**Hand-over after the visit to the refinery's fire brigade**

They want a remote-controlled, electric tracked robot with a water monitor, so that nobody has to stand beside a burning tank. A fire engine feeds it through a hose that it drags along.

They run and repair their machines themselves. Two fitters with hand tools must be able to change a drive or the electronics in one shift, with the water equipment left in place.

- Water: 40 L/s at 10 bar, as jet or fog; reckon with 1.7 kN of recoil. The hose has a DN80 claw coupling (KY80).
- Aim: 45° to each side, and from 10° below level to 75° up. It must stay put without power and be adjustable by hand.
- On level concrete it must stand firm at all these aims, with nobody near to steady it.
- If the radio signal is lost, the jet must shut within 5 s.
- Driving: 1.2 m/s, a steady pull of 1.8 kN, short 30° ramps, 120 mm kerbs.
- Duty: 2.5 h a call, half an hour of it driving. Their chargers are 48 V.
- Size: it passes 1.0 m gaps with the barrel ahead. At most 1.6 m long, and 1.25 m high with the barrel upright, flexible aerials aside.
- Mass: they hope for 360 kg. Their tail lift takes 500 kg.
- Surroundings: radiant heat, soot and spray; IP65.

We expect to sell 100 a year at about €60,000, so it should cost us less than €35,000 to build. We are a plate and machine shop. There is money for simple patterns and moulds but none for press dies, and the assembly bay has two fitters.

---

## The jet is the main load

40 kg/s leaving at about 42.5 m/s pushes back with 1.7 kN. With the tilt axis 735 mm above the ground, a level jet tips the robot about its last road wheel with 1.7 × 0.735 = 1.25 kN m. At 10° below level it is 1.44 kN m. These figures, more than driving, settle the layout.

| Question | Chosen | Rejected, and why |
|---|---|---|
| What holds the nose down? | The robot's own weight, set forward | Legs reaching 300 mm behind the last wheel add about 1.2 kN m, but also two exposed drives, and they must lift before it can retreat |
| Where does the jet leave? | In line with both aiming axes, after a return bend | Leaving beside the pan axis, 200 mm off, it would turn the pan with 1,700 × 0.2 = 340 N m; the drive gives 65 |
| How do the motors lie? | Lengthwise, on right-angle reducers | Across the hull, motor, brake and encoder take 239 of each 250 mm half, leaving 11 for a reducer |
| What holds the aim? | A worm on each axis | Spur gears need a brake on each axis, and a release for hand use |

## Putting the weight in front

Without its nose weight I estimate 413 kg, centred 385 mm ahead of the last road wheel: 413 × 9.81 × 0.385 = 1.56 kN m of righting moment. At -10° that would be only 1.08 times the jet's moment, too little with nobody near. So 30 kg of steel lies across the nose, between the tracks and 0.9 m ahead of that wheel. Its 30 × 9.81 × 0.9 = 265 N m make it (1.56 + 0.265) / 1.44 = 1.27.

A pad of 420 × 80 × 25 mm is welded to the bow wall, and four M10 screws hold an 80 mm square bar on it, 470 long and 23 kg. The bar reaches no further ahead than the tracks, and leaves the bow hatch and the cover's screws free.

The idlers supply part of the righting moment. Their four solid steel discs weigh about 9 kg each and lie 825 mm ahead of that wheel. In aluminium, the same discs would take away 24 × 9.81 × 0.825 = 194 N m. Even with the nose weight that would leave 1.63 kN m, only 1.13 times what the jet needs at -10°. The 20 mm steel bow hatch also adds weight in front, while rear deck and fin are aluminium.

## Tracks and drives

A stock rubber track, 150 wide with 39 links of 72 mm, avoids a large mould. Each sprocket has twelve teeth, so its pitch radius is 137.5 mm.

A 1.5 kW motor gives 4.8 N m at 3,000 rpm. Through 32:1 and its losses, 143 N m reach the sprocket at 94 rpm. That is 1.35 m/s, and 2.1 kN from both tracks. With the nose weight, a 30° ramp takes 443 × 9.81 × 0.5 = 2.17 kN before rolling resistance, so climbs draw on the 360 N m peak. The reducer bears 400 N m. The brake holds 12 × 32 = 384 N m a side, against 117 from the recoil.

On each side a rocker carries a raised front wheel and a ground wheel. Behind it come a sprung two-wheel bogie and two sprung single wheels. A single wheel travels 31 mm and bears 2.1 kN at full bump. The belly hatch clears the ground by 126 mm.

## Aiming against water pressure

Pan and tilt share one swivel design, which saves patterns, fixtures and spares. At 10 bar the 80 mm seal bore pushes each spigot outward with 5.0 kN; the upper ball bearing passes this to the screwed cap.

A 5 N m gearmotor drives a single-start worm and a 50-tooth wheel. With friction reckoned high, at about 0.19, the worm is a quarter efficient, and that gives 65 N m. Tilt needs about 11 × 9.81 × 0.25 = 27 N m plus seal friction, and pan carries no recoil. At 75 rpm on the worm the barrel swings at 9°/s. The worm's lead angle is 4.1°, below the 5.7° friction angle even at a coefficient of 0.1, so it holds without power, vibration aside. A handwheel sits on its free end.

At the -15° stop the recoil bends the foot of the riser with 1.7 × (0.195 cos 15° + 0.152 sin 15°) = 0.39 kN m, or 5.4 MPa in its 110 × 10 tube. The 5 mm bridge beneath has yet to be calculated.

A 750 N actuator slides the nozzle sleeve 30 mm between jet and fog. Its force against seal friction has to be measured under pressure. The main valve turns 90° in 3 s with 50 N m, and closes from its own capacitor if the supply fails. Two spray nozzles branch off ahead of it, so they cool the robot whenever the hose is charged.

## What each family is made of

At 100 a year without press dies, flat and bent plate suits most of the robot. Castings are kept for the monitor's bends and swivel housings.

| Pieces | Material | Process, and what it asks |
|---|---|---|
| Hull | S235, 4 to 10 mm | Laser, brake, welding; flat faces |
| Nose weight and its pad | S235 bar | Sawn and drilled; stock sections |
| Track frames, arms | S355 | Laser-cut plates; turned bosses, bored after welding |
| Idler discs | S355 | Turned |
| Road wheels | 6061, natural rubber | Turned; tyre moulded on |
| Sprockets; drive shafts | C45; 42CrMo4 | Laser-cut; turned and ground |
| Cover; rear deck and fin | DC01; 5052 | Laser, brake; flat facets |
| Feed pipes | Stainless 304 | Sawn and welded; straight runs |
| Riser, sockets, spigots | 6061 | Sawn or turned |
| Swivel housings, monitor bends | A356 | Sand cast round cores; seats and ends machined |
| Worms; worm wheels | Stainless 420; phosphor bronze | Turned, hardened; hobbed |
| Hull seals | Foam | Cut from sheet |

Track, motors, reducers, dampers, battery, valve, gearmotors and all electronics but the control board are bought.

## Power and moving cables

The battery holds 48 V × 60 Ah = 2.9 kWh. Half an hour with both motors at full power takes about 1.8 kWh, and the 24 V circuits, at 5 A from the battery, 0.6 in 2.5 h.

Thirteen cables leave the hull, each through its own gland. Three hang in loops to the moving monitor. Hard stops limit each axis to 105°, so no slip rings are needed. The hose pulls on a coupling at the stern, held by a saddle on the hull.

## Building and repairing it

1. Weld and coat the hull, then fit the track drives.
2. Build each track unit on the bench, bolt it on, and lay the track.
3. Fit electronics and battery, and close the hatches.
4. Add lid, feed pipe and cover, then the monitor, tested at 15 bar, and last the side plates and the nose weight.

The control board comes out on the bow hatch. A motor with its reducer leaves through the stern hatch, once power tray, side plate, outer wheel discs, track and sprocket are off. Lid and waterway stay on. The 34 kg battery drops through the belly, which needs ramps and a jack, so it is charged in place.

## Check against the brief

| Target | Verdict |
|---|---|
| 40 L/s at 10 bar, jet and fog | To be tested |
| DN80 claw coupling (KY80) | Met: KY80 to GB 12514, on a G3 thread |
| Aim: 45° to each side, -10 to +75° | Met: -50 to +55° pan, -15 to +90° tilt |
| Aim held without power, moved by hand | Handwheels fitted; holding under vibration to be tested |
| Stands firm | To be tested: by estimate the weight gives 1.27 times the tipping moment at -10°, where it would give 1.08 without the 30 kg at the nose; not sliding needs a friction of 0.41 |
| Jet shut within 5 s | Valve takes 3 s; signal detection to be tested |
| 1.2 m/s; 1.8 kN | Speed met by rating: 1.35 m/s; pull to be tested: 2.1 kN leaves 0.3 for rolling resistance |
| 30° ramp | Force met at peak torque: 2 × 360 / 0.1375 = 5.2 kN against 2.17 and rolling resistance; grip to be tested. Coming down nose first, the centre of mass lies 0.22 m behind the front ground wheel, so it must be lower than 0.22 / tan 30° = 0.38 m; its height is still to be worked out, then balance tested |
| 120 mm kerb | To be tested |
| 2.5 h from 48 V | 2.4 of 2.9 kWh; to be tested |
| Their 48 V chargers | To be asked: they must suit lithium iron phosphate and the 15 A charge fuse |
| 1.0 m gap | Met: 883 mm |
| Length 1,600 mm, height 1,250 mm | Met: 1,420 mm with a level barrel; 1,112 mm with it upright |
| 360 kg hoped for | Missed: about 443 kg, 30 of them nose weight |
| 500 kg tail lift | Met, with 57 kg to spare |
| IP65, heat | To be tested |
| Repair in one shift | To be tested; first a way must be found to reach the converter, above the battery, with the lid on |
| Build cost | Not costed; plate work, the stock track and the shared swivel serve it. Before release, parts and labour must be added up against €35,000, and the assembly hours against two fitters and 100 a year |

Can the fire brigade live with the extra mass? Aluminium idler discs would save only 24 kg. At the -15° stop the margin is 1.2; without the nose weight it would be only 1.03. On slopes the controller also lowers the pressure, and it shuts the valve if the nose rises. That takes 3 s; whether it is soon enough to stop a fall has to be calculated. I don't promise house stairs with this wheelbase.

design.py (build123d, millimetres) builds the pieces and their assembly, and ends with product, the parts list, where each made piece names the folder of its shop programs. Its other words: bodies: what moves as one, the first standing still; joins: how the copies of a body hold; joints: a tree, each at 0 in the pose drawn; stops: copies that meet at the end of a range; loops: pins that close a linkage; couples: gears, screws, belts and cables; springs: their two ends; order: each copy with the way it comes from, and how far; show: about six seconds of the product at work; bends: pressed aside as the other moves; carries: the load of its use; yearly: how many are made in a year; spec: the ratings, loads, sizes and flows of such a product; drives: what moves each axis; tools: tool points with their payload; harnesses: wires and cables with their ends, holds and runs, cut to length. Part 1 of 5:

FILE: design.py
"""Tracked firefighting robot with an electric water monitor, 40 L/s. The nose points to -x."""
from functools import partial
from math import acos, atan, atan2, cos, degrees, dist, hypot, pi, radians, sin, sqrt, tan

from build123d import *


PITCH = {3: 0.5, 4: 0.7, 5: 0.8, 6: 1, 8: 1.25, 10: 1.5, 12: 1.75}  # ISO metric coarse threads
CLEAR = {3: 3.4, 4: 4.5, 5: 5.5, 6: 6.6, 8: 9, 10: 11, 12: 13, 16: 16.5}
SIDES = (-1, 1)  # left, right
SEAT_FIT, BORE_FIT = 0.02, 0.01  # interference of a bearing ring: m6 on a spigot, M7 in a housing; the C3 clearance of the bearings allows for both
EDGE_BREAK = 0.3  # chamfer on the open cut edges of plates that are too large to tumble
CUT = Mode.SUBTRACT


def polar(r, angle, about=(0, 0)):
    return (about[0] + r * cos(radians(angle)), about[1] + r * sin(radians(angle)))


def heading(a, b):
    return degrees(atan2(b[1] - a[1], b[0] - a[0]))


def plus(a, b):
    return (a[0] + b[0], a[1] + b[1])


def corners(w, h, about=(0, 0)):
    return [plus(about, (i * w / 2, j * h / 2)) for i in SIDES for j in SIDES]


# Track and wheels; places are (x, z)
GAUGE, TRACK_W, TRACK_PITCH, TRACK_LINKS = 710, 150, 72, 39
BAND, TREAD, GUIDE_LUG, CORD_DEPTH = 20, 14, 16, 13
WHEEL_D, TYRE_T, IDLER_D = 105, 6, 200  # tyres of 80 Shore A
WHEEL_DENT = 0.3  # how far the loaded wheels press into the rubber
AXLE_Z = BAND + TREAD + WHEEL_D / 2
IDLER, CARRIER, SPROCKET = (-488, 304), (-55, 410), (470, 240)
SPROCKET_TEETH, SPROCKET_T = 12, 12
SPROCKET_ROOT = round(SPROCKET_TEETH * TRACK_PITCH / 2 / pi - CORD_DEPTH, 1)
SPROCKET_TIP = SPROCKET_ROOT + 15
HUB_D, HUB_END = 60, 44
HUB_SCREWS = [polar(60, 22.5 + 90 * k) for k in range(4)]
WHEEL_BEARING = (20, 47, 14)  # 6204
WHEEL_SEAT = WHEEL_BEARING[1] - BORE_FIT
BEARING_OUT, DISC_IN, DISC_OUT, NUT_SEAT, CAP_SEAT, AXLE_END = 17, 38, 64, 49, 61, 59  # from the middle of the track
IDLER_IN, IDLER_OUT, IDLER_BOSS_D = 31, 73, 155  # the solid steel idlers hold the nose down against the jet
AXLE_THREAD, AXLE_NUT = (17, 1), (28, 8.7)  # self-locking bearing nut GUK 17
CAP_D, CAP_T, CAP_TAP = 76, 2, 8
CAP_SCREWS = [polar(27, 90 * k) for k in range(4)]
BOSS_D, BOSS_W, BOSS_LIP, CLIP_GROOVE = 56, 43, 41, (49.5, 1.85)  # groove to DIN 472

# Suspension
FRAME_GAP, FRAME_T, CHEEK_GAP, CHEEK_T, BEAM_T = 44, 6, 25, 6, 10
FRAME_OUT, CHEEK_OUT = FRAME_GAP / 2 + FRAME_T, CHEEK_GAP / 2 + CHEEK_T
PIVOT_Z, PIVOT_D, PIN_PILOT, SPACER_PILOT, CARRIER_PILOT = 163, 20, 16, 18, 52
PIVOT_HUB_D, BUSH_D, BUSH_FLANGE, END_PLAY, CLEVIS_D, PIN_TAP = 34, 23, 1.5, 0.2, 12, 20
BUSH_FIT, DOWEL_HOLE, E_CLIP = 0.05, 7.97, (9, 18.5, 1.1)  # both press fits; DIN 6799
ROCKER = (-338, PIVOT_Z)
ARM_PIVOTS = [(x, PIVOT_Z) for x in (-141, 68, 262)]
BOGIE_REACH, ARM_REACH, LEVER = (61, AXLE_Z - PIVOT_Z), (75, AXLE_Z - PIVOT_Z), (0, 62)
BOGIE = plus(ARM_PIVOTS[0], BOGIE_REACH)
ROCKER_WHEELS, BOGIE_WHEELS = [(-84, -22), (34, AXLE_Z - PIVOT_Z)], [(-77, 0), (77, 0)]
WHEELS = [*(plus(ROCKER, w) for w in ROCKER_WHEELS), *(plus(BOGIE, w) for w in BOGIE_WHEELS), *(plus(p, ARM_REACH) for p in ARM_PIVOTS[1:])]
ROCK, DROOP, BUMP = 8, 3, 18  # degrees; 31 mm of travel at a single wheel
BOGIE_STOP_R, BOGIE_STOP_ANGLE, BUFFER_D, BUFFER_L, BUFFER_GIVE, SWING_GAP = 46, 112, 28, CHEEK_GAP - 1, 2, 1.5
BOGIE_RANGE = (-BUMP - BUFFER_GIVE, ROCK + BUFFER_GIVE)  # the bogie lies level over its arm's whole travel, and its front wheel rises 26 mm
ROCKER_STOP, BOGIE_STOP = (-10, 56), polar(BOGIE_STOP_R, BOGIE_STOP_ANGLE)
CHEEK_MOUTH = (-150, -20)  # degrees; the arm cheeks are open under the wheel boss, which clears the guide lugs by 8.5 mm
ROCKER_SPRING_D, ROCKER_SPRING_L, ROCKER_SQUEEZE = 56, FRAME_GAP, 0.5
DAMPER_L, DAMPER_LEAN, DAMPER_EYE_W, DAMPER_JOURNAL, DAMPER_D, BUMP_RUBBER_L = 160, 12, 24, 14, 24, 15
DAMPER_TOP = polar(DAMPER_L, 180 - DAMPER_LEAN, LEVER)
DAMPER_STROKE = [dist(DAMPER_TOP, polar(LEVER[1], 90 + a)) - DAMPER_L for a in (BUMP, -DROOP)]
SPRING_D, SPRING_WIRE, SPRING_SEAT, SPRING_FITTED, SPRING_FREE, SPRING_COILS = 42, 8, 30, 100, 104, 6
SPRING_RATE = 81500 * SPRING_WIRE ** 4 / (8 * (SPRING_D - SPRING_WIRE) ** 3 * SPRING_COILS)  # a single wheel bears 2.1 kN at full bump
POSTS = [(-328, 344), (-174, 327), (71, 324), (224, 339)]
LOW_MOUNTS = [(-240, 205), (168, 205)]
MOUNTS = POSTS + LOW_MOUNTS
SLIDER_L, SLIDER_H, SLIDER_W, TENSION, JACK_THREAD = 133, 58, FRAME_GAP - 0.1, (-20, 10), 55
SLIDER_DOWEL, SLIDER_CLAMP, ANCHOR_X, ANCHOR_T, ANCHOR_TAB = (62, 0), (122, -18), -316, 10, 16
SIDE_PLATE_OUT, SIDE_PLATE_T = 78, 5
SIDE_PLATE = [(-470, 214, 8), (-260, 210, 3), (-231, 244, 3), (562, 242, 22), (561, 275, 10), (517, 352, 15),
              (-49, 458, 60), (-487, 393, 40), (-540, 356, 60), (-555, 310, 70), (-544, 270, 30)]

# Track drive, along its axis from the middle of the track
DRIVE_BEARING, DRIVE_SEAL = (40, 80, 18), (40, 62, 7)  # 6208; DIN 3760 AS
DRIVE_BEARINGS_AT, SEAL_AT, SHAFT_IN, SHAFT_SHOULDER, SHAFT_D, SHAFT_TAP = (-100, -62), -41, -182, -27, 35, 18
DRIVE_KEY, DRIVE_KEY_DEPTH, DRIVE_KEYS_AT, DRIVE_KEYWAY = (10, 8, 63), 5, (-146, 8), SHAFT_D / 2 + 3.3  # DIN 6885, two at each end: 86 MPa at peak torque
DRIVE_PILOT, DRIVE_FLANGE_D, DRIVE_FLANGE_T, REDUCER_FLANGE_D = 95, 160, 12, 146
DRIVE_RING, BONDED_SEAL = (145, 3), (8.7, 14, 1)  # the ring runs outside the screws, which have a seal under each head
DRIVE_SCREWS = [polar(65, 60 * k) for k in range(6)]
RING_GROOVE = (4, 2.4)  # width and depth for a 3 mm cord
MOTOR_OUT, MOTOR_FACE, MOTOR_FRAME, MOTOR_L, MOTOR_SHAFT, REDUCTION = -180, 110, 110, 170, 19, 32
MOTOR_SCREWS = [polar(65, 45 + 90 * k) for k in range(4)]
BRAKE_L, ENCODER_L, REDUCER_BACK = 43, 26, MOTOR_OUT - 58

# Hull
HULL_HALF, HULL_SIDE_T, HULL_T = 255, 5, 4
HULL_FRONT, HULL_REAR, HULL_BOTTOM, RIM_TOP, RIM_T = -515, 552, 140, 395, 10
HULL_IN, FLOOR, RIM_UNDER, WALL_OUT = HULL_HALF - HULL_SIDE_T, HULL_BOTTOM + HULL_T, RIM_TOP - RIM_T, HULL_HALF - GAUGE / 2
HULL_LINE = [(HULL_FRONT, RIM_UNDER), (HULL_FRONT, 300), (-400, HULL_BOTTOM), (HULL_REAR, HULL_BOTTOM), (HULL_REAR, RIM_UNDER)]
RIM_FRONT, LID_FRONT, RIM_W, LID_T, RIM_CAP_L, RIM_CAP_DEEP = -546, -412, 33, 4, 11, 5
LID_GASKET_T, WASHER_T, WASHERS = 2.5, 1.6, {6: (6.4, 12), 8: (8.4, 16)}  # ISO 7089 washers in the foam take the screws' force and leave it 36% squeezed
LID_UNDER = RIM_TOP + WASHER_T
LID_TOP = LID_UNDER + LID_T
SCREW_ROW = HULL_HALF - 17
LID_SCREWS = [*((x, s * SCREW_ROW) for x in (LID_FRONT + 17, -25, 115, 255, 395, HULL_REAR - 17) for s in SIDES), *((LID_FRONT + 17, s * 80) for s in SIDES)]
TOW_EYES = [(s * 215, 250) for s in SIDES]  # (y, z)
WEIGHT_PAD, NOSE_WEIGHT, WEIGHT_Z = (420, 80, 25), (470, 80, 80), 344  # together 30 kg against the jet; the cover's nose screws stay free beside the pad
WEIGHT_SCREWS, WEIGHT_SEAT = [(y, 0) for y in (-180, -60, 60, 180)], 50  # the heads are sunk in the bar
KEY_SWITCH, CHARGE_SOCKET, ISOLATOR = (178, 350), (222, 350), (-200, 345)  # (y, z)
PANEL_HOLE, KEY_SWITCH_L, CHARGE_SOCKET_L, STOP_BUTTON_L = 22.3, 45, 30, 47
ISOLATOR_THREAD, ISOLATOR_L, ISOLATOR_POLES = (40, 1.5), 58, [(s * 10, 0) for s in SIDES]

# Hatches: the control board comes out at the bow, the battery through the belly, and the power tray and both motors with their reducers at the stern
BATTERY, BATTERY_X, BATTERY_PLAY, TERMINAL_NOTCH = (380, 370, 160), -170, 2, (80, 210)
BATTERY_WELL = (BATTERY[0] + 2 * BATTERY_PLAY, BATTERY[1] + 2 * BATTERY_PLAY)
BOW_T, BELLY_T, CRUSH_GAP, COUNTERSINK = 20, 6, 10, 13.5  # bow and belly hatch are skid plates; ISO 10642 M6 is sunk in them
BOW_SINK = 1  # the heads of the bow screws lie so far below the face
HATCH, STERN_HATCH, BELLY_HATCH, HATCH_CORNER = (124, 240), (168, 240), (BATTERY_WELL[0] + TERMINAL_NOTCH[0], BATTERY_WELL[1]), 10  # clear openings
LEDGE_W, HATCH_FRAME_W, HATCH_FRAME_T, HATCH_SEAL_T = 12, 18, 8, 12  # a hatch lands on its frame; inside the screws it squeezes the foam on the ledge by a third
BOW_TOP, BOW_FOOT = (Vector(x, 0, z) for x, z in HULL_LINE[1:3])
BOW = Plane((BOW_TOP + BOW_FOOT) / 2, BOW_FOOT - BOW_TOP, Vector(0, 1, 0).cross(BOW_FOOT - BOW_TOP))
STERN, BELLY = Plane((HULL_REAR, 0, 264), (0, 0, 1), (1, 0, 0)), Plane((BATTERY_X + TERMINAL_NOTCH[0] / 2, 0, HULL_BOTTOM), (1, 0, 0), (0, 0, -1))
OPENINGS = [(BOW, HATCH), (STERN, STERN_HATCH), (BELLY, BELLY_HATCH)]

# Electrics
BATTERY_SCREWS, BATTERY_LUG_T, CLINCH_HOLE = corners(BATTERY[0] - 24, BATTERY[1] - 24), 8, {5: 6.4, 6: 8.7}
RIBS_X = [BELLY.origin.X + s * (BELLY_HATCH[0] / 2 + 10) for s in SIDES]
FLOOR_BOSS_H, TRAY_T, BRACKET_T = 13, 6, 3
TRAY_UNDER, BATTERY_Z = FLOOR + FLOOR_BOSS_H, HULL_BOTTOM - HATCH_FRAME_T + CRUSH_GAP
TRAY_TOP, BATTERY_TOP = TRAY_UNDER + TRAY_T, BATTERY_Z + BATTERY[2]
SHELF_TOP = BATTERY_TOP + BRACKET_T
TRAY, TRAY_AT = (334, 200), (347, 0)
TRAY_SCREWS, SHELF_SCREWS = corners(310, 176, TRAY_AT), corners(200, 418, (BATTERY_X, 0))
DRIVER, FUSE_BOX, CONTACTOR, CONVERTER, RADIO, GAS_DETECTOR = (120, 90, 42), (60, 84, 36), (50, 50, 56), (100, 70, 32), (100, 66, 28), (70, 56, 36)
DRIVERS_AT, FUSE_BOX_AT, CONTACTOR_AT, CONVERTER_AT = [(285, s * 52) for s in SIDES], (450, -45), (450, 60), (-90, -120)
CONVERTER_LIFT = 10
CONVERTER_Z = BATTERY_TOP + CONVERTER_LIFT
RADIOS_AT, RADIO_LIFT, RADIO_BOSS_D = [(250, 160), (250, -160)], 10, 28  # the bosses' threads lie outside the heat of their seams
RADIO_Z = LID_TOP + RADIO_LIFT
EAR, EAR_T = 12, 3  # fixing ears of the boxed units
BOARD, BOARD_TRAY, BOARD_STANDOFF = (110, 220, 1.6), (114, 224, 2), (4.2, 8)
BOARD_POSTS, BOARD_POST_H = corners(80, 190), 8  # near the corners of the bow hatch, where a blow bends it least
RUBBER_MOUNT, MOUNT_PLATE_T, MOUNT_STUD, MOUNT_TAP = (15, 10), 1.5, 6, 4.5
BOARD_TRAY_LIFT = BOARD_POST_H + RUBBER_MOUNT[1]
BOARD_LIFT = BOARD_TRAY_LIFT + BOARD_STANDOFF[1]
BOARD_HOLES = [*corners(100, 210), (50, 38), (-30, 8)]
PLUG_PITCH, PLUG_X, SUPPLY_PLUG, DRIVE_PLUG_Y = 15.5, 46, (41, -90), 20
GLAND_X = -436
BREATHER_AT, BREATHER_THREAD = (GLAND_X, -218), (32, 1.5)  # under the cover; it keeps the hull within 1.2 kPa when spray cools it by 40 K in a minute
GLANDS = {"video": -178, "left lamp": -150, "gas": -122, "stop": -94, "tilt": -66, "nozzle": 0, "range": 28, "limit": 56, "valve": 84, "pan": 112, "right lamp": 150,
          "pressure": 178, "command": 206}
PINS = {  # the nets at the board's connectors J1, J2 and so on
    "video": ["+12V_VIDEO", "GND"], "left lamp": ["+24V_LAMPS", "LAMP"], "gas": ["+24V_GAS", "GND", "GAS_A", "GAS_B"], "stop": ["+24V_STOP", "STOP"],
    "tilt": ["TILT_A", "TILT_B", "+12V_SENSE", "GND", "TILT_ANGLE"], "nozzle": ["NOZZLE_A", "NOZZLE_B", "+12V_SENSE", "GND", "NOZZLE_TRAVEL"],
    "range": ["+24V_AUX", "GND", "RANGE"], "limit": ["GND", "LIMIT_UP", "LIMIT_DOWN"], "valve": ["+24V_VALVE", "GND", "VALVE_A", "VALVE_B"],
    "pan": ["PAN_A", "PAN_B", "+12V_SENSE", "GND", "PAN_ANGLE"], "right lamp": ["+24V_LAMPS", "LAMP"], "pressure": ["+24V_PRESSURE", "GND", "PRESSURE"],
    "command": ["+12V", "GND", "TX", "RX"], "supply": ["+24V_IN", "GND"], "drives": ["STOP", "CANH", "CANL", "GND", "COIL", "CANH", "CANL", "GND"],
}
HEADERS = {  # family, rows and columns; only the two lamps' plugs are alike
    "video": ("XA", 1, 2), "left lamp": ("Micro-Fit", 2, 1), "gas": ("XA", 1, 4), "stop": ("Nano-Fit", 1, 2), "tilt": ("Micro-Fit", 2, 3), "nozzle": ("XA", 1, 5),
    "range": ("XA", 1, 3), "limit": ("Micro-Fit", 2, 2), "valve": ("Nano-Fit", 2, 2), "pan": ("Nano-Fit", 2, 3), "right lamp": ("Micro-Fit", 2, 1),
    "pressure": ("Nano-Fit", 1, 3), "command": ("Nano-Fit", 1, 4),
}
PLUG_ROW = {name: PLUG_PITCH * (k - (len(GLANDS) - 1) / 2) for k, name in enumerate(GLANDS)}
CABLE_D, TIE_MOUNT_H, GROMMET_HOLE = 6, 7, 20  # an M12 plug passes the hole of a split grommet
TIE_PITCH, SERVICE_LOOP = 120, 90
LID_TIES = {name: [(x + TIE_PITCH * k, y) for k in range(count)] for name, x, y, count in (
    ("camera", -330, -62, 3), ("video", -310, -160, 4), ("stop", -310, -94, 6), ("valve", -310, 106, 3), ("pressure", -310, 133, 1), ("command", -310, 160, 4),
    ("aerial 1", 410, -186, 1), ("aerial 2", 410, -122, 1), ("aerial 3", 410, 186, 1))}
DRIVE_TIES, SUPPLY_TIES = [(-290 + TIE_PITCH * k, DRIVE_PLUG_Y) for k in range(3)], [(-290, SUPPLY_PLUG[1])]
SHELF_TIES = DRIVE_TIES + SUPPLY_TIES
WALL_TIES, WALL_TIE_Z = [[(330 - TIE_PITCH * k, s) for k in range(2)] for s in SIDES], 345
STERN_TIES = [(-s * TIE_PITCH / 2, 364) for s in SIDES]  # (y, z)

# Cover, by its inner faces: (x, half width, z)
SKIN = 2
COVER_HALF, COVER_HEM = 258, 385
NOSE_LOW, NOSE_TOP = (-548, COVER_HALF, 491), (-548, 135, 520)
SHOULDER_END, TAIL = (280, COVER_HALF, 534), (553, COVER_HALF, 501)
CROWN, BROW, CROUP = (-192, 150, 587), (-456, 559), (76, 584)  # brow and croup (x, z) lie in the plane of the cheek
SHOULDER_TIP = 14
LAMP_Z, LAMP_Y, EYE_Y, LAMP_HOLE, EYE_HOLES, LAMP_WALL = 454, 150, 35, 68, (42, 26), -500
LAMP_SCREWS = [(-476, y) for y in (-175, -85, 85, 175)]
COVER_LUGS, LUG_W, LUG_T = [(-532, s * 222) for s in SIDES], 30, 6
VENTS = [(-442 + 23 * k, 538 + 1.5 * k) for k in range(11)]  # (x, z)
DECK_SEAMS, SEAM_GAP = (-380, -80), 0.8  # the deck round the riser is welded in; the front deck lifts off lamps and glands, the rear deck off valve and radios
FRONT_DECK_LUGS, REAR_DECK_LUGS, DECK_HOLE = (-510,), (113, 305, 517), 7.5
DECK_STRAP, STRAP_LAP, STRAP_SCREWS = (40, 250), 14, [(13, s * 105) for s in SIDES]
DECK_CABLES = {"nozzle": (-242, -120), "tilt": (-213, -120), "gas": (-171, -120), "limit": (-300, 105), "pan": (-120, 128)}
FIN_FACE, FIN_HALF, FIN_BEVEL, FIN_BACK = 32, 44, 14, 328
FIN_FOOT, FOOT_SCREWS, DECK_BAR = 26, [(0, s * 22) for s in SIDES], (28, 320)
FIN_FRONT_X, FIN_KNEE, FIN_PEAK = 137, (106, 770), (188, 912)
GAS_Z, FIN_CABLE_Z = 760, 715
PANEL, PANEL_X, PANEL_T = (170, 460), 455, 3
PANEL_SCREWS = [(i * 76, j * 220) for i in SIDES for j in (-1, 0, 1)]
STOP_AT, AERIALS_AT = (-46, -85), [(52, -190), (52, -85), (52, 190)]
LONG_WHIP_L, WHIP_D, WHIP_COIL, WHIP_COIL_AT = 780, 3.5, (8, 60), 650

# Waterway
GASKET_T, SQUEEZED = 2, 1.7  # flat rubber, free and when its joint is tight
PAN_X, PIPE_D, PIPE_WALL, PIPE_Z, FEED_BEND, PIPE_END = -220, 88.9, 3, 450, 76, 565
VALVE_L, VALVE_D, VALVE_X, VALVE_LIFT, VALVE_LEAN = 97, 138, (PAN_X + FEED_BEND + PIPE_END) / 2, 22, 8
PORT_THREAD, PORT_CORE, PORT_TAP, PORT_STUD = (13.16, 1.337), 11.8, 13, 10  # G1/4
PORT_RING_T, PORT_RING_D, PORT_FACE, PORT_SOLE, DRAIN_DROP, DRAIN_SEAT, DRAIN_LIFT = 20, 99, 64, 47.5, 37.5, 14, 3
FEED_START = PAN_X + FEED_BEND + PORT_RING_T
FEED_RUN, INLET_RUN = VALVE_X - VALVE_L / 2 - FEED_START, PIPE_END - VALVE_X - VALVE_L / 2
FEED_SLOPE, INLET_SLOPE = (degrees(atan(VALVE_LIFT / run)) for run in (FEED_RUN, INLET_RUN))  # both pipes rise to the valve, so that its flanges clear the lid
FLANGE_D, FLANGE_T, FLANGE_HOLE = 200, 20, 18  # EN 1092 DN80 PN16
FLANGE_BOLTS = [polar(80, 22.5 + 45 * k) for k in range(8)]
BRIDGE_TOP, BRIDGE_T, BRIDGE_L = 518, 5, 220
BRIDGE_SCREWS = [(PAN_X + x, s * SCREW_ROW) for x in (-85, 0, 85) for s in SIDES]
SADDLE_T, SADDLE_SCREWS, TAIL_SCREWS = 5, [(HULL_REAR - 17, s * 80) for s in SIDES], [(y, 436) for y in (-110, -75, 75, 110)]
INLET_BODY, INLET_L, INLET_D, INLET_THREAD = 42, 64, 102, (87.88, 2.309)  # G3
SPRAY_D, SPRAY_WALL, SPRAY_BEND, SPRAY_SEAT, SPRAY_HOLE, SPRAY_X, SPRAY_Y = 18, 3, 36, 18.1, 18.5, 300, 105  # the spray branches off ahead of the valve, and runs while the hose is charged
SPRAY_Z = PIPE_Z + (PIPE_END - SPRAY_X) * VALVE_LIFT / INLET_RUN
SPRINKLERS_AT, SPRINKLER_HOLE, SPRAY_UNION_GAP = [(-345, -SPRAY_Y), (SPRAY_X, SPRAY_Y)], 26, 16  # the rear one stands beside the fin
RISER_FOOT, RISER_D, RISER_WALL = BRIDGE_TOP + FLANGE_T + SQUEEZED, 110, 10
ELBOW_D, ELBOW_WALL = 89, 6
PAN_Z, NECK_Z, NECK_BEND, LOOP_BEND, OUTLET_BEND, OUTLET_END = 708, 932, 70, 85, 60, 80
TILT_AT, ELEVATION, WORM_LEAN = (-372, 735), 40, 20
PAN_RANGE, TILT_RANGE, SLEEVE_STROKE = (-50, 55), (-15 - ELEVATION, 90 - ELEVATION), 30  # both swivels turn 105 degrees from stop to stop
LOOP_SPAN = dist((PAN_X, NECK_Z), TILT_AT)

# Swivel of pan and tilt, along the flow from the housing's shoulder
WATER_BORE, SOCKET_L, SOCKET_DEEP, JOINT_THREAD, CAP_THREAD = 66, 40, 20, (90, 2), (120, 2)
LOW_BEARING, TOP_BEARING, LOW_BEARING_AT, TOP_BEARING_AT = (80, 100, 10), (85, 110, 13), 22, 92  # 61816, 61817
CAP_AT, HOUSING_TOP, CAP_TOP, SWIVEL_L, SWIVEL_SEAL_AT, SPANNER_R = 85, 105, 121, 140, 10.5, 54  # the weld lies 35 from the upper bearing
CAP_BORE, CAP_SEAL_AT, LOCK_SCREW_AT = 92.4, 113, -9
UNION_D, UNION_FROM, UNION_TO, UNION_HOLES_AT, HOOK_HOLE = 132, -26, 17, -19, (8, 6)  # for a pin spanner DIN 1810 B
SOCKET_COLLAR, UNION_PIN, UNION_PIN_AT, UNION_PIN_IN, UNION_PIN_HOLE = (117.4, 12), (6, 16), (0, -53), 9, (6.1, 8)
SEAL_BORE, LINER_D, LINER_FLANGE, LINER_NOSE, WEEP_D, WEEP_AT = 80, 88, (94, 4), 16, 3, 19.3
STOP_SCREW_AT, STOP_SCREW_L, DOG_D, DOG_L, DOG_TIP = 78, 16, 7, 5, 46.5  # dog point to ISO 4028 M10
STOP_COLLAR, STOP_WINDOW_R, STOP_WINDOW_W = (102, 12), 47.5, 8
WORM_MODULE, WORM_TEETH, WORM_PITCH_D, WORM_Z, WORM_BACKLASH = 2, 50, 28, 50, 0.3
WORM_LEAD, WORM_HELIX, WORM_FLANK = pi * WORM_MODULE, degrees(atan(WORM_MODULE / WORM_PITCH_D)), radians(20)
WORM_X, WORM_HALF, WORM_COLLAR, WORM_JOURNAL = 64.2, 18, 24, 16
THRUST_BEARING, THRUST_WASHER_T = (17, 30, 9), 2.7  # 51103
GEAR_FROM, GEAR_TO, GEAR_FACE, GEAR_D = LOW_BEARING_AT + LOW_BEARING[2], 62, 13, 105.5
GEAR_KEY, GEAR_KEY_DEPTH, GEAR_KEY_AT = (6, 6, 45), 3.5, 57  # DIN 6885
WORM_BOSS_D, WORM_BOSS_HALF, WORM_BORE, WORM_FLANGE, WORM_TAP = 56, 60, 34, 6, 13
WORM_SCREWS = [polar(22.5, 45 + 90 * k) for k in range(4)]
WORM_SEAT, GEARBOX_T = WORM_BOSS_HALF + WORM_FLANGE, 48
ENCODER_TOP, ENCODER_SCREWS = GEARBOX_T + 26, [polar(10.5, 30 + 120 * k) for k in range(3)]
WORM_DRIVE_D, WORM_DRIVE_END, WORM_TAIL, STUB_D, STUB_L, CROSS_PIN = 12, 94, 126, 12, 22, 3
WORM_KEY, WORM_KEY_DEPTH, WORM_KEY_AT = (4, 4, 20), 2.5, 81  # DIN 6885
PAN_STALK, TILT_STALK, STALK_D, STALK_SOCKET_D, HANDWHEEL_D = 36, 218, 16, 22, 125
TILT_Y = OUTLET_BEND + SWIVEL_L

# Nozzle, along the jet from the tilt axis
BARREL_AT, BARREL_END, BARREL_D, BARREL_SEAL_AT = 140, 335, 88, 270
GUIDE_RING, GUIDE_RINGS_AT = (4, 1.55), (252, 326)
COLLAR_D, COLLAR_PLUG_AT, COLLAR_TAP = 114, BARREL_AT + 25, 10
SLEEVE_AT, SLEEVE_END, SLEEVE_D, SLEEVE_FLAT, SLEEVE_FLAT_END = 245, 370, 115, 56.5, 335
SPIDER_AT, SPIDER_D, SPIDER_T, BAFFLE_AT, BAFFLE_END = BARREL_AT - SOCKET_DEEP + SQUEEZED, 78, 10, 318, 364
THROAT_D, STEM_HOLE = 62, 10.2
ACTUATOR_AT, ACTUATOR_REAR, ACTUATOR_EYE, EYE_W, TRUNNION_L = (-81.5, 10), 12, 304, 12, 19.5
PAD_FACE, PAD_D, PAD_TAP, SLEEVE_TAP = ACTUATOR_AT[0] + EYE_W / 2 + TRUNNION_L, 36, 9, 8.6


# Features
def turned(*points, plane=Plane.XY, mode=Mode.ADD):
    """Revolves a half section of (diameter, height) or (diameter, height, chamfer) about the plane's normal."""
    plain, outline = [Vector(p[0] / 2, p[1]) for p in points], []
    for k, (p, here) in enumerate(zip(points, plain)):
        beside = (plain[k - 1], plain[(k + 1) % len(plain)])
        outline += [here + (other - here).normalized() * p[2] for other in beside] if len(p) > 2 else [here]
    with BuildSketch(Plane(plane.origin, plane.x_dir, -plane.y_dir)) as section:
        Polygon(*outline, align=None)
    revolve(section.sketch.faces(), Axis(plane.origin, plane.z_dir), mode=mode)


def rod(d, start, end, at=((0, 0),), plane=Plane.XY, mode=Mode.ADD):
    with BuildSketch(plane.offset(start)) as section:
        with Locations(*at):
            Circle(d / 2)
    extrude(section.sketch, end - start, dir=plane.z_dir, mode=mode)


def holes(d, at=((0, 0),), start=-500, end=500, plane=Plane.XY):
    rod(d, start, end, at, plane, CUT)


def slab(w, h, start, end, at=((0, 0),), r=0, turn=0, plane=Plane.XY, mode=Mode.ADD):
    with BuildSketch(plane.offset(start)) as section:
        with Locations(*at):
            if 2 * r == h:
                SlotOverall(w, h, rotation=turn)
            elif r:
                RectangleRounded(w, h, r, rotation=turn)
            else:
                Rectangle(w, h, rotation=turn)
    extrude(section.sketch, end - start, dir=plane.z_dir, mode=mode)


def hexagon(flats, start, end, mode=Mode.ADD, plane=Plane.XY):
    with BuildSketch(plane.offset(start)) as section:
        RegularPolygon(flats / 2, 6, major_radius=False)
    extrude(section.sketch, end - start, dir=plane.z_dir, mode=mode)


def profile(points, start, end, plane=Plane.XY, mode=Mode.ADD):
    """Extrudes an outline of (x, y) or (x, y, corner radius)."""
    with BuildSketch(plane.offset(start)) as section:
        Polygon(*[p[:2] for p in points], align=None)
        for x, y, r in (p for p in points if len(p) > 2):
            fillet(section.vertices().sort_by_distance((x, y, 0))[0], r)
    extrude(section.sketch, end - start, dir=plane.z_dir, mode=mode)


def wraps(circles):
    """Where a band round (centre, radius) circles, taken anticlockwise, meets each one, and how far it wraps it."""
    leaves = [heading(a, b) - degrees(acos((ra - rb) / dist(a, b))) for (a, ra), (b, rb) in zip(circles, circles[1:] + circles[:1])]
    return [(leaves[k - 1], (leaves[k] - leaves[k - 1]) % 360) for k in range(len(circles))]


def web(circles, t, mode=Mode.ADD):
    """A plate about z = 0, bounded by circles and their common tangents."""
    arcs = [[polar(r, start + f * wrap, c) for f in (0, 0.5, 1)] for (c, r), (start, wrap) in zip(circles, wraps(circles))]
    with BuildSketch() as section:
        with BuildLine():
            for k, arc in enumerate(arcs):
                Line(arcs[k - 1][2], arc[0])
                ThreePointArc(*arc)
        make_face()
    extrude(section.sketch, t / 2, both=True, mode=mode)


def tapped(d, depth, at=((0, 0),), plane=Plane.XY, spare=2):
    """Blind threads down from the plane; the core hole goes spare pitches further and ends in the drill's point."""
    core, deep = d - PITCH[d], depth + spare * PITCH[d]
    for p in at:
        mouth = Plane(plane.from_local_coords(p), plane.x_dir, plane.z_dir)
        turned((0, 0), (d, 0), (d, -depth), (core, -depth), (core, -deep), (0, -deep - 0.3 * core), plane=mouth, mode=CUT)


def drilled(d, depth, mouth):
    """A blind hole down from the plane; it ends in the drill's point."""
    turned((0, 0), (d, 0), (d, -depth), (0, -depth - 0.3 * d), plane=mouth, mode=CUT)


def groove(d, root, middle, width):
    """The four corners of a groove in a half section, rising."""
    return [(d, middle - width / 2), (root, middle - width / 2), (root, middle + width / 2), (d, middle + width / 2)]


def keyseat(key, depth, shaft_d, middle, side=1):
    slab(key[2], key[0], side * (shaft_d / 2 - depth), side * shaft_d, [(0, middle)], key[0] / 2, 90, Plane.YZ, CUT)


def facing_down(z):
    return Plane((0, 0, z), (1, 0, 0), (0, 0, -1))


def plane_of(facet):
    points = [Vector(p) for p in facet]
    normal = sum((a.cross(b) for a, b in zip(points, points[1:] + points[:1])), Vector())
    return Plane(points[0], points[1] - points[0], normal)


def set_back(facet, origin, inward):
    """The part of a facet that lies beyond a bend's tangent line."""
    kept = []
    for a, b in zip(facet, facet[1:] + facet[:1]):
        da, db = (a - origin).dot(inward), (b - origin).dot(inward)
        kept += [a] * (da >= 0) + ([a + (b - a) * (da / (da - db))] if da * db < 0 else [])
    return kept


def folded(t, *facets):
    """Sheet metal on flat facets. The metal lies on the side from which they run anticlockwise; a shared edge is a bend of inside radius t."""
    planes, trimmed = [plane_of(f) for f in facets], [[Vector(p) for p in f] for f in facets]
    bends = []
    for i, first in enumerate(facets):
        for a, b in zip(first, first[1:] + first[:1]):
            for j in (j for j in range(i + 1, len(facets)) if a in facets[j] and b in facets[j]):
                along = (Vector(b) - Vector(a)).normalized()
                angle = atan2(planes[i].z_dir.cross(planes[j].z_dir).dot(along), planes[i].z_dir.dot(planes[j].z_dir))
                back, lines = (t if angle > 0 else 2 * t) * tan(abs(angle) / 2), []
                for k, inward in ((i, planes[i].z_dir.cross(along)), (j, along.cross(planes[j].z_dir))):
                    lines.append((k, Vector(a) + inward * back, inward))
                    trimmed[k] = set_back(trimmed[k], *lines[-1][1:])
                bends.append((along, angle, lines))
    for plane, facet in zip(planes, trimmed):
        profile([tuple(plane.to_local_coords(p))[:2] for p in facet], 0, t, plane)
    for along, angle, lines in bends:
        spans = [sorted((p - origin).dot(along) for p in trimmed[k] if abs((p - origin).dot(inward)) < 1e-6) for k, origin, inward in lines]
        origin, normal = lines[0][1], planes[lines[0][0]].z_dir
        low, high = max(s[0] for s in spans), min(s[-1] for s in spans)
        with BuildSketch(Plane(origin + along * low, along, along.cross(normal))) as section:
            Rectangle(high - low, t, align=Align.MIN)
        axis = Axis(origin - normal * t, along) if angle > 0 else Axis(origin + normal * 2 * t, -along)
        revolve(section.sketch.faces(), axis, abs(degrees(angle)))


def strip(stations):
    """Facets between (x, half width, z) stations; running toward +x, the metal lies on top."""
    return [[(a[0], a[1], a[2]), (a[0], -a[1], a[2]), (b[0], -b[1], b[2]), (b[0], b[1], b[2])] for a, b in zip(stations, stations[1:])]


def hat(x, length, half_section):
    """Facets of a hat section across the robot, from the (half width, z) corners of its foot up to its top."""
    line = [(-y, z) for y, z in half_section] + half_section[::-1]
    return [[(x - length / 2, *a), (x + length / 2, *a), (x + length / 2, *b), (x - length / 2, *b)] for a, b in zip(line, line[1:])]


def pipe(d, points, bend, past=0, mode=Mode.ADD):
    """A round bar along a line in the XY plane with bent corners, running past both ends."""
    points = [polar(past, heading(points[1], points[0]), points[0]), *points[1:-1], polar(past, heading(points[-2], points[-1]), points[-1])]
    with BuildLine() as path:
        FilletPolyline(*points, radius=bend)
    with BuildSketch(Plane(Vector(points[0]), (0, 0, 1), Vector(points[1]) - Vector(points[0]))) as section:
        Circle(d / 2)
    sweep(section.sketch.faces(), path.wire(), mode=mode)


# Standard parts
SOCKET_HEADS = {3: (5.5, 2.5), 4: (7, 3), 5: (8.5, 4), 6: (10, 5), 8: (13, 6), 10: (16, 8)}  # ISO 4762: head, key
BUTTON_HEADS = {4: (7.6, 2.2, 2.5), 5: (9.5, 2.75, 3), 6: (10.5, 3.3, 4), 10: (17.5, 5.5, 6)}  # ISO 7380: head, height, key
FLATS = {6: 10, 8: 13, 10: 16, 12: 18, 16: 24}


def make_cap_screw(d, length):
    head, key = SOCKET_HEADS[d]
    with BuildPart() as screw:
        turned((0, -length), (d, -length, 0.1 * d), (d, 0), (head, 0), (head, d, 0.08 * d), (0, d))
        hexagon(key, 0.45 * d, d, CUT)
    return screw.part


def make_button_screw(d, length):
    head, high, key = BUTTON_HEADS[d]
    with BuildPart() as screw:
        turned((0, -length), (d, -length, 0.5), (d, 0), (head, 0), (head, 0.15 * high), (0.9 * head, 0.4 * high), (0.45 * head, high), (0, high))
        hexagon(key, 0.4 * high, high, CUT)
    return screw.part


def make_countersunk_screw(d, length):
    with BuildPart() as screw:
        turned((0, -length), (d, -length, 0.6), (d, -0.62 * d), (2.24 * d, 0), (0, 0))
        hexagon(BUTTON_HEADS[d][2], -0.4 * d, 0, CUT)
    return screw.part


def make_hexagon_bolt(d, length):
    with BuildPart() as bolt:
        turned((0, -length), (d, -length, 0.6), (d, 0), (0, 0))
        hexagon(FLATS[d], 0, 0.625 * d)
    return bolt.part


def make_nut(d, high, flats=None, collar=0):
    with BuildPart() as nut:
        hexagon(flats or FLATS[d], 0, high)
        if collar:
            rod(0.87 * FLATS[d], high, high + collar)
        holes(d)
    return nut.part


def make_clinch_nut(d, body, high):
    with BuildPart() as nut:
        turned((d, -0.9), (CLINCH_HOLE[d], -0.9), (CLINCH_HOLE[d], 0), (body, 0), (body, high), (d, high))
    return nut.part


def make_bearing_nut():
    outside, high = AXLE_NUT
    with BuildPart() as nut:
        turned((AXLE_THREAD[0], 0), (outside, 0, 0.5), (outside, high, 2), (AXLE_THREAD[0], high))
        slab(4, 4, 0, high, [polar(outside / 2, 90 * k) for k in range(4)], mode=CUT)
    return nut.part


def make_set_screw(d, length, dog=0):
    point = [(DOG_D, -length, 0.3), (DOG_D, dog - length)] if dog else []
    with BuildPart() as screw:
        turned((0, -length), *point, (d, dog - length, 0.5), (d, 0), (0, 0))
        hexagon(d / 2, -d / 2, 0, CUT)
    return screw.part


def make_ring(bore, outside, high):
    with BuildPart() as ring:
        rod(outside, 0, high)
        if bore:
            holes(bore, start=0, end=high)
    return ring.part


def make_circlip(bore, outside, high):
    with BuildPart() as clip:
        rod(outside, 0, high)
        holes(bore)
        slab(outside, bore / 5, 0, high, [(outside / 2, 0)], mode=CUT)
    return clip.part


def make_inner_ring(bore, outside, wide):
    return make_ring(bore, bore + 0.32 * (outside - bore), wide)


def make_outer_ring(bore, outside, wide):
    return make_ring(bore + 0.32 * (outside - bore) + 0.1, outside, wide)


def make_o_ring(bore, cord):
    with BuildPart() as ring:
        Torus((bore + cord) / 2, cord / 2)
    return ring.part


def make_key(wide, high, length):
    with BuildPart() as key:
        slab(length, wide, 0, high, r=wide / 2, turn=90, plane=Plane.YZ)
    return key.part


def make_bush():
    bore, outside = PIVOT_D + 0.04, BUSH_D + BUSH_FIT
    with BuildPart() as bush:
        turned((bore, -10), (outside, -10, 0.4), (outside, 0), (30, 0), (30, BUSH_FLANGE), (bore, BUSH_FLANGE))
    return bush.part


# Track and wheels
def track_circles(depth, dent=0):
    inner = [(SPROCKET, SPROCKET_ROOT), (CARRIER, WHEEL_D / 2), (IDLER, IDLER_D / 2), *((WHEELS[k], WHEEL_D / 2 - dent) for k in (0, 1, 5))]
    return [(centre, r + depth) for centre, r in inner]


def track_links(phase):
    """A place on the cord line for each link, x pointing outward; phase 0 starts at the sprocket's rearmost tooth."""
    circles = track_circles(CORD_DEPTH)
    legs = []
    for (centre, r), (start, wrap), (onward, r_on) in zip(circles, wraps(circles), circles[1:] + circles[:1]):
        legs.append((centre, r, start, radians(wrap) * r, dist(polar(r, start + wrap, centre), polar(r_on, start + wrap, onward))))
    length, places = sum(arc + run for *_, arc, run in legs), []
    for k in range(TRACK_LINKS):
        s = (radians(-legs[0][2] % 360) * legs[0][1] + (k + phase) * length / TRACK_LINKS) % length
        for centre, r, start, arc, run in legs:
            if 0 <= s < arc + run:
                angle = start + degrees(min(s, arc) / r)
                places.append(Location(polar(max(s - arc, 0), angle + 90, polar(r, angle, centre)), angle))
            s -= arc + run
    return places


def make_track():
    base, top = BAND - CORD_DEPTH - 6, BAND + TREAD - CORD_DEPTH + 1
    with BuildPart() as tread:
        for height, length, wide in ((base, 52, 72), (top, 24, 58)):
            with BuildSketch(Plane.YZ.offset(height)):
                Polygon((-length / 2, -wide / 2), (length / 2, -wide / 2), (length / 2, wide / 2), (-length / 2, wide / 2), align=None)
        loft(ruled=True)
    with BuildPart() as guides:
        for s in SIDES:
            profile([(6 - CORD_DEPTH, -15), (6 - CORD_DEPTH, 15), (-CORD_DEPTH - GUIDE_LUG, 7), (-CORD_DEPTH - GUIDE_LUG, -7)], s * 9, s * (DISC_IN - 2))
    with BuildPart() as track:
        web(track_circles(BAND), TRACK_W)
        for s, phase in zip(SIDES, (0.25, 0.75)):  # staggered tread blocks
            with Locations(*[place * Pos(0, 0, s * 38) for place in track_links(phase)]):
                add(tread.part)
        web(track_circles(BAND + TREAD), TRACK_W + 2, Mode.INTERSECT)
        web(track_circles(0, WHEEL_DENT), TRACK_W + 2, CUT)
        with Locations(*track_links(0.5)):
            add(guides.part)
        with Locations(*[place * Pos(5.5 - CORD_DEPTH, 0) for place in track_links(0)]):  # pockets for the sprocket's teeth
            Box(22, 38, SPROCKET_T + 4, mode=CUT)
    return track.part


def make_sprocket():
    with BuildPart() as sprocket:
        with BuildSketch():
            Circle(SPROCKET_ROOT)
            with PolarLocations(SPROCKET_TIP, SPROCKET_TEETH):
                Polygon((-22, -19), (-8, -13), (0, -6), (0, 6), (-8, 13), (-22, 19), align=None)
        extrude(amount=SPROCKET_T / 2, both=True)
        holes(HUB_D + 0.3)
        holes(30, [polar(98, 22.5 + 45 * k) for k in range(8)])
        holes(10, HUB_SCREWS)
    return sprocket.part


def make_sprocket_hub():
    face = SPROCKET_T / 2
    with BuildPart() as hub:
        turned((SHAFT_D, SHAFT_SHOULDER, 0.8), (HUB_D, SHAFT_SHOULDER, 1), (HUB_D, face), (144, face, 0.5), (144, face + 8, 1),
               (HUB_D, face + 8), (HUB_D, HUB_END, 1), (SHAFT_D, HUB_END, 0.5))
        slab(2 * DRIVE_KEYWAY, DRIVE_KEY[0], SHAFT_SHOULDER, HUB_END, mode=CUT)
        holes(CLEAR[10], HUB_SCREWS)
    return hub.part


def make_hub_washer():
    return make_ring(CLEAR[10], 48, 5)


def disc_hub(*rim):
    """The hub, nut well and cap seat that road wheels and idlers share."""
    bore, face = WHEEL_BEARING[0], rim[-1][1]
    turned((bore, BEARING_OUT, 0.5), (27, BEARING_OUT, 0.5), *rim, (CAP_D + 8, face), (CAP_D + 1, CAP_SEAT), (38, CAP_SEAT, 0.5), (38, NUT_SEAT), (bore, NUT_SEAT))
    tapped(4, CAP_TAP, CAP_SCREWS, Plane.XY.offset(CAP_SEAT))


def make_wheel_disc():
    seat = WHEEL_D - 2 * TYRE_T
    with BuildPart() as disc:
        disc_hub((27, DISC_IN, 2), (seat, DISC_IN), (seat, DISC_OUT))
    return disc.part


def make_tyre():
    with BuildPart() as tyre:
        rod(WHEEL_D, DISC_IN, DISC_OUT)
        fillet(tyre.edges().filter_by(GeomType.CIRCLE), 3)
        holes(WHEEL_D - 2 * TYRE_T)
    return tyre.part


def make_idler_disc():
    with BuildPart() as disc:
        disc_hub((27, IDLER_IN, 2), (IDLER_BOSS_D, IDLER_IN, 2), (IDLER_BOSS_D, DISC_IN), (IDLER_D, DISC_IN, 2), (IDLER_D, IDLER_OUT, 2))
    return disc.part


def make_wheel_cap():
    with BuildPart() as cap:
        rod(CAP_D, 0, CAP_T)
        holes(CLEAR[4], CAP_SCREWS)
    return cap.part


def make_axle():
    d, thread = WHEEL_BEARING[0], AXLE_THREAD[0]
    collar = BEARING_OUT - WHEEL_BEARING[2]
    half = [(25, collar), (d + 0.01, collar), (d + 0.01, BEARING_OUT - 0.5), (d - 0.04, BEARING_OUT), (d - 0.04, NUT_SEAT - 4, 0.5),
            (thread - 1.6, NUT_SEAT - 4), (thread - 1.6, NUT_SEAT - 1), (thread, NUT_SEAT - 1), (thread, AXLE_END, 1)]
    with BuildPart() as axle:
        turned((0, -AXLE_END), *[(p[0], -p[1], *p[2:]) for p in half[::-1]], *half, (0, AXLE_END))
    return axle.part


def bearing_bore(half):
    """Seat for two 6204 between a lip and a circlip."""
    seat, (root, wide) = WHEEL_SEAT, CLIP_GROOVE
    turned((0, -half), (BOSS_LIP, -half), (BOSS_LIP, -BEARING_OUT), (seat, -BEARING_OUT), *groove(seat, root, BEARING_OUT + wide / 2, wide),
           (seat, half - 0.6), (seat + 1.2, half), (0, half), mode=CUT)


def make_wheel_boss():
    with BuildPart() as boss:
        turned((0, -BOSS_W / 2), (BOSS_D, -BOSS_W / 2, 0.5), (BOSS_D, BOSS_W / 2, 0.5), (0, BOSS_W / 2))
        bearing_bore(BOSS_W / 2)
    return boss.part


def between_plates(d, pilot):
    """A round body that spaces the frame plates, with a pilot in each."""
    half, end = FRAME_GAP / 2, FRAME_OUT - 0.5
    turned((0, -end), (pilot, -end, 0.5), (pilot, -half), (d, -half, 0.4), (d, half, 0.4), (pilot, half), (pilot, end, 0.5), (0, end))
    return end


def make_carrier_boss():
    with BuildPart() as boss:
        bearing_bore(between_plates(60, CARRIER_PILOT))
    return boss.part

# Suspension
def make_frame_plate():
    sill, stroke, middle = 186, TENSION[1] - TENSION[0], -sum(TENSION) / 2
    with BuildPart() as plate:
        profile([(-452, 272, 8), (-400, 250, 20), (-385, sill, 15), (305, sill, 15), (305, 290, 30), (245, 364, 20), (-350, 368, 20), (-452, 336, 8)], -FRAME_T / 2, FRAME_T / 2)
        for x, z in (ROCKER, *ARM_PIVOTS):
            web([((x, z), 20), ((x + 14, z + 45), 22), ((x - 22, z + 45), 22)], FRAME_T)
        web([(CARRIER, 33), (plus(CARRIER, (-35, -70)), 30), (plus(CARRIER, (35, -70)), 30)], FRAME_T)
        holes(PIN_PILOT + 0.2, [ROCKER, *ARM_PIVOTS, plus(ROCKER, ROCKER_STOP)])
        holes(SPACER_PILOT + 0.2, MOUNTS)
        holes(CARRIER_PILOT + 0.2, [CARRIER])
        holes(10.4, [plus(p, DAMPER_TOP) for p in ARM_PIVOTS])
        for guide in (SLIDER_DOWEL, SLIDER_CLAMP):
            slab(stroke + 8.3, 8.3, -FRAME_T, FRAME_T, [plus(plus(IDLER, guide), (middle, 0))], 8.3 / 2, mode=CUT)
        slab(ANCHOR_T + 0.2, ANCHOR_TAB + 0.2, -FRAME_T, FRAME_T, [(ANCHOR_X + ANCHOR_T / 2, IDLER[1])], mode=CUT)
        slab(80, 56, -FRAME_T, FRAME_T, [(-252, 314)], 14, mode=CUT)  # spanner window at the jack screw
        slab(110, 50, -FRAME_T, FRAME_T, [(-185, 254), (2, 262), (215, 264), (-70, 325)], 20, mode=CUT)
        holes(26, [(-85, 212), (10, 210), (215, 210)])
    return plate.part


def make_frame_spacer():
    with BuildPart() as spacer:
        between_plates(25, SPACER_PILOT)
        holes(12.5)
    return spacer.part


def make_pivot_pin():
    with BuildPart() as pin:
        end = between_plates(PIVOT_D - 0.03, PIN_PILOT)
        holes(10 - PITCH[10])
        for s in SIDES:
            holes(10, start=s * (end - PIN_TAP), end=s * end)
    return pin.part


def make_bogie_pin():
    with BuildPart() as pin:
        turned((10, -CHEEK_OUT), (PIVOT_D - 0.03, -CHEEK_OUT, 0.8), (PIVOT_D - 0.03, CHEEK_OUT, 0.8), (10, CHEEK_OUT))
    return pin.part


CLIP_AT = CHEEK_OUT + 0.35  # room for the scatter of a welded arm


def make_clevis_pin():
    d = CLEVIS_D - 0.04
    with BuildPart() as pin:
        turned((0, -CHEEK_OUT - 2), (16, -CHEEK_OUT - 2, 0.4), (16, -CHEEK_OUT), (d, -CHEEK_OUT), *groove(d, E_CLIP[0], CLIP_AT + E_CLIP[2] / 2, E_CLIP[2] + 0.1),
               (d, CHEEK_OUT + 3, 0.4), (0, CHEEK_OUT + 3))
    return pin.part


def hub_half(gap):
    return gap / 2 - END_PLAY - BUSH_FLANGE


def make_pivot_hub(gap=FRAME_GAP):
    half = hub_half(gap)
    with BuildPart() as hub:
        turned((BUSH_D, -half, 0.5), (PIVOT_HUB_D, -half, 0.5), (PIVOT_HUB_D, half, 0.5), (BUSH_D, half, 0.5))
    return hub.part


def make_bogie_hub():
    return make_pivot_hub(CHEEK_GAP)


def crank(reach, end_radius):
    web([((0, 0), 24), (reach, end_radius)], CHEEK_T)
    web([((0, 0), 23), (LEVER, 13)], CHEEK_T)
    holes(PIVOT_HUB_D + 0.2)
    holes(CLEVIS_D, [LEVER])


def make_arm_cheek():
    with BuildPart() as cheek:
        crank(ARM_REACH, 34.5)
        holes(BOSS_D + 0.2, [ARM_REACH])
        profile([ARM_REACH, *(polar(2 * BOSS_D, a, ARM_REACH) for a in CHEEK_MOUTH)], -CHEEK_T, CHEEK_T, mode=CUT)
    return cheek.part


def make_bogie_arm_cheek():
    stop = plus(BOGIE_REACH, BOGIE_STOP)
    with BuildPart() as cheek:
        web([((0, 0), 24), (BOGIE_REACH, 19), (stop, 15)], CHEEK_T)
        crank(BOGIE_REACH, 19)
        holes(PIVOT_D, [BOGIE_REACH])
        holes(CLEVIS_D, [stop])
        holes(BOSS_D + 2 * SWING_GAP, [polar(BOGIE_WHEELS[0][0], BOGIE_RANGE[0], BOGIE_REACH)])  # room for the boss of the raised front wheel
    return cheek.part


def beam_seats(wheels):
    """Seats for the hub and two wheel bosses."""
    holes(PIVOT_HUB_D + 0.2)
    holes(BOSS_D + 0.2, wheels)


def make_rocker():
    eye = ROCKER_SPRING_D - ROCKER_SQUEEZE
    with BuildPart() as rocker:
        web([((0, 0), 30), *((w, 38) for w in ROCKER_WHEELS)], BEAM_T)
        web([((0, 0), 26), (ROCKER_STOP, eye / 2 + BEAM_T)], BEAM_T)
        holes(eye, [ROCKER_STOP])
        beam_seats(ROCKER_WHEELS)
    return rocker.part


def make_rocker_spring():
    """Rubber of 70 Shore A between the rocker's eye and its pin: it carries the leading ground wheel and cushions both ways."""
    return make_ring(PIVOT_D - ROCKER_SQUEEZE, ROCKER_SPRING_D, ROCKER_SPRING_L)


def make_bogie_beam():
    """The arm's buffer runs in its curved slot."""
    wide, ends = BUFFER_D + 1, (BOGIE_STOP_ANGLE - ROCK, BOGIE_STOP_ANGLE + BUMP)
    with BuildPart() as beam:
        for wheel in BOGIE_WHEELS:
            web([((0, 0), 28), (wheel, 38)], BEAM_T)
        web([((0, 0), 26), *((polar(BOGIE_STOP_R, a), wide / 2 + BEAM_T) for a in ends)], BEAM_T)
        with BuildSketch() as slot:
            SlotArc(Edge.make_circle(BOGIE_STOP_R, start_angle=ends[0], end_angle=ends[1]), wide)
        extrude(slot.sketch, BEAM_T, both=True, mode=CUT)
        beam_seats(BOGIE_WHEELS)
        holes(PIVOT_HUB_D + 2 * SWING_GAP, [polar(hypot(*BOGIE_REACH), heading(BOGIE_REACH, (0, 0)) - BOGIE_RANGE[0])])  # room for the arm's hub
    return beam.part


def make_bogie_buffer():
    """Polyurethane of 95 Shore A on the arm's stop pin."""
    return make_ring(CLEVIS_D, BUFFER_D, BUFFER_L)


def make_damper_body():
    with BuildPart() as body:
        turned((0, 9), (16, 9), (16, 16), (DAMPER_D, 20), (DAMPER_D, SPRING_SEAT - 6), (SPRING_D, SPRING_SEAT - 6), (SPRING_D, SPRING_SEAT), (DAMPER_D, SPRING_SEAT), (DAMPER_D, 100, 1),
               (10.1, 100), (10.1, 88 + DAMPER_STROKE[1]), (20.1, 88 + DAMPER_STROKE[1]), (20.1, 78 + DAMPER_STROKE[0]), (0, 78 + DAMPER_STROKE[0]))
        rod(DAMPER_D, -DAMPER_EYE_W / 2, DAMPER_EYE_W / 2, plane=Plane.XZ)
        holes(DAMPER_JOURNAL + 0.1, plane=Plane.XZ)
    return body.part


def make_damper_rod():
    seat = SPRING_SEAT + SPRING_FITTED
    with BuildPart() as piston:
        turned((0, 78), (20, 78), (20, 88), (10, 88), (10, seat - 2), (DAMPER_D, seat - 2), (DAMPER_D, seat), (SPRING_D, seat), (SPRING_D, seat + 4), (16, seat + 6), (16, DAMPER_L - 8), (0, DAMPER_L - 8))
        rod(22, -DAMPER_EYE_W / 2, DAMPER_EYE_W / 2, [(0, DAMPER_L)], Plane.XZ)
        holes(CLEVIS_D + 0.1, [(0, DAMPER_L)], plane=Plane.XZ)
    return piston.part


def make_spring():
    return make_ring(SPRING_D - 2 * SPRING_WIRE, SPRING_D, SPRING_FITTED)


def make_damper_sleeve():
    """Two of these meet in the damper's eye, which swings on them while the bolt clamps them between the frame plates."""
    journal, shoulder = DAMPER_JOURNAL - 0.04, DAMPER_EYE_W / 2 + END_PLAY
    with BuildPart() as sleeve:
        turned((10.2, 0), (journal, 0, 0.3), (journal, shoulder), (22, shoulder), (22, FRAME_GAP / 2), (10.2, FRAME_GAP / 2))
    return sleeve.part


def make_idler_slider():
    half = SLIDER_H / 2
    with BuildPart() as slider:
        slab(SLIDER_L + half, SLIDER_H, -SLIDER_W / 2, SLIDER_W / 2, [((SLIDER_L - half) / 2, 0)])
        bearing_bore(SLIDER_W / 2)
        holes(DOWEL_HOLE, [SLIDER_DOWEL])
        holes(8.4, [SLIDER_CLAMP])
        tapped(12, JACK_THREAD, plane=Plane.YZ.offset(SLIDER_L))
    return slider.part


def make_jack_anchor():
    with BuildPart() as anchor:
        slab(FRAME_GAP, 34, 0, ANCHOR_T)
        slab(2 * FRAME_OUT - 1, ANCHOR_TAB, 0, ANCHOR_T)
        holes(12.3)
    return anchor.part


POST_L, POST_SHANK, POST_THREAD, POST_TAP, POST_FLATS = SIDE_PLATE_OUT - FRAME_OUT, 76, 26, 12, 22


def make_post():
    with BuildPart() as post:
        hexagon(POST_FLATS, 0, POST_L)
        turned((0, -POST_SHANK), (12, -POST_SHANK, 1.2), (12, 0), (0, 0))
        tapped(6, POST_TAP, plane=Plane.XY.offset(POST_L))
    return post.part


def make_side_plate():
    with BuildPart() as plate:
        profile(SIDE_PLATE, -SIDE_PLATE_T / 2, SIDE_PLATE_T / 2)
        holes(CLEAR[6], POSTS)
    return plate.part


# Track drive
def make_drive_housing():
    seat, seal, wide = DRIVE_BEARING[1] - BORE_FIT, DRIVE_SEAL[1], DRIVE_BEARING[2]
    back, face, shoulder, nose = WALL_OUT - 9, WALL_OUT + DRIVE_FLANGE_T, DRIVE_BEARINGS_AT[1] + wide, SHAFT_SHOULDER - 3
    with BuildPart() as housing:
        turned((seat, back, 1), (DRIVE_PILOT, back, 1), (DRIVE_PILOT, WALL_OUT), (DRIVE_FLANGE_D, WALL_OUT, 0.5), (DRIVE_FLANGE_D, face, 1), (100, face, 3), (100, nose, 3),
               (46, nose), (46, SEAL_AT + DRIVE_SEAL[2]), (seal, SEAL_AT + DRIVE_SEAL[2]), (seal, shoulder, 1), (seat, shoulder),
               *groove(seat, 83.5, DRIVE_BEARINGS_AT[0] - 1.3, 2.6)[::-1])
        inside, outside = (sum(DRIVE_RING) + s * RING_GROOVE[0] for s in SIDES)
        turned((inside, WALL_OUT), (outside, WALL_OUT), (outside, WALL_OUT + RING_GROOVE[1]), (inside, WALL_OUT + RING_GROOVE[1]), mode=CUT)
        holes(CLEAR[8], DRIVE_SCREWS)
    return housing.part


SHAFT_LANDS = (SHAFT_D - 0.02, DRIVE_BEARING[0] + 0.01, SHAFT_D + 0.02)  # g6 in the reducer, k6 in the bearings, m6 in the sprocket's hub


def make_drive_shaft():
    (end, seat, hub), (inner, outer) = SHAFT_LANDS, DRIVE_BEARINGS_AT
    with BuildPart() as shaft:
        turned((0, SHAFT_IN), (end, SHAFT_IN, 1), (end, inner - 4), (seat, inner - 4, 1), (seat, inner + DRIVE_BEARING[2]), (48, inner + DRIVE_BEARING[2]), (48, outer),
               (seat, outer), (seat, SHAFT_SHOULDER, 0.8), (hub, SHAFT_SHOULDER), (hub, HUB_END - 1, 1), (0, HUB_END - 1))
        for middle in DRIVE_KEYS_AT:
            for side in SIDES:
                keyseat(DRIVE_KEY, DRIVE_KEY_DEPTH, SHAFT_D, middle, side)
        tapped(10, SHAFT_TAP, plane=Plane.XY.offset(HUB_END - 1))
    return shaft.part


MOTOR_PLANE = Plane((-MOTOR_FACE, 0, MOTOR_OUT), (0, 0, -1), (-1, 0, 0))  # on the reducer's input flange; x points inboard
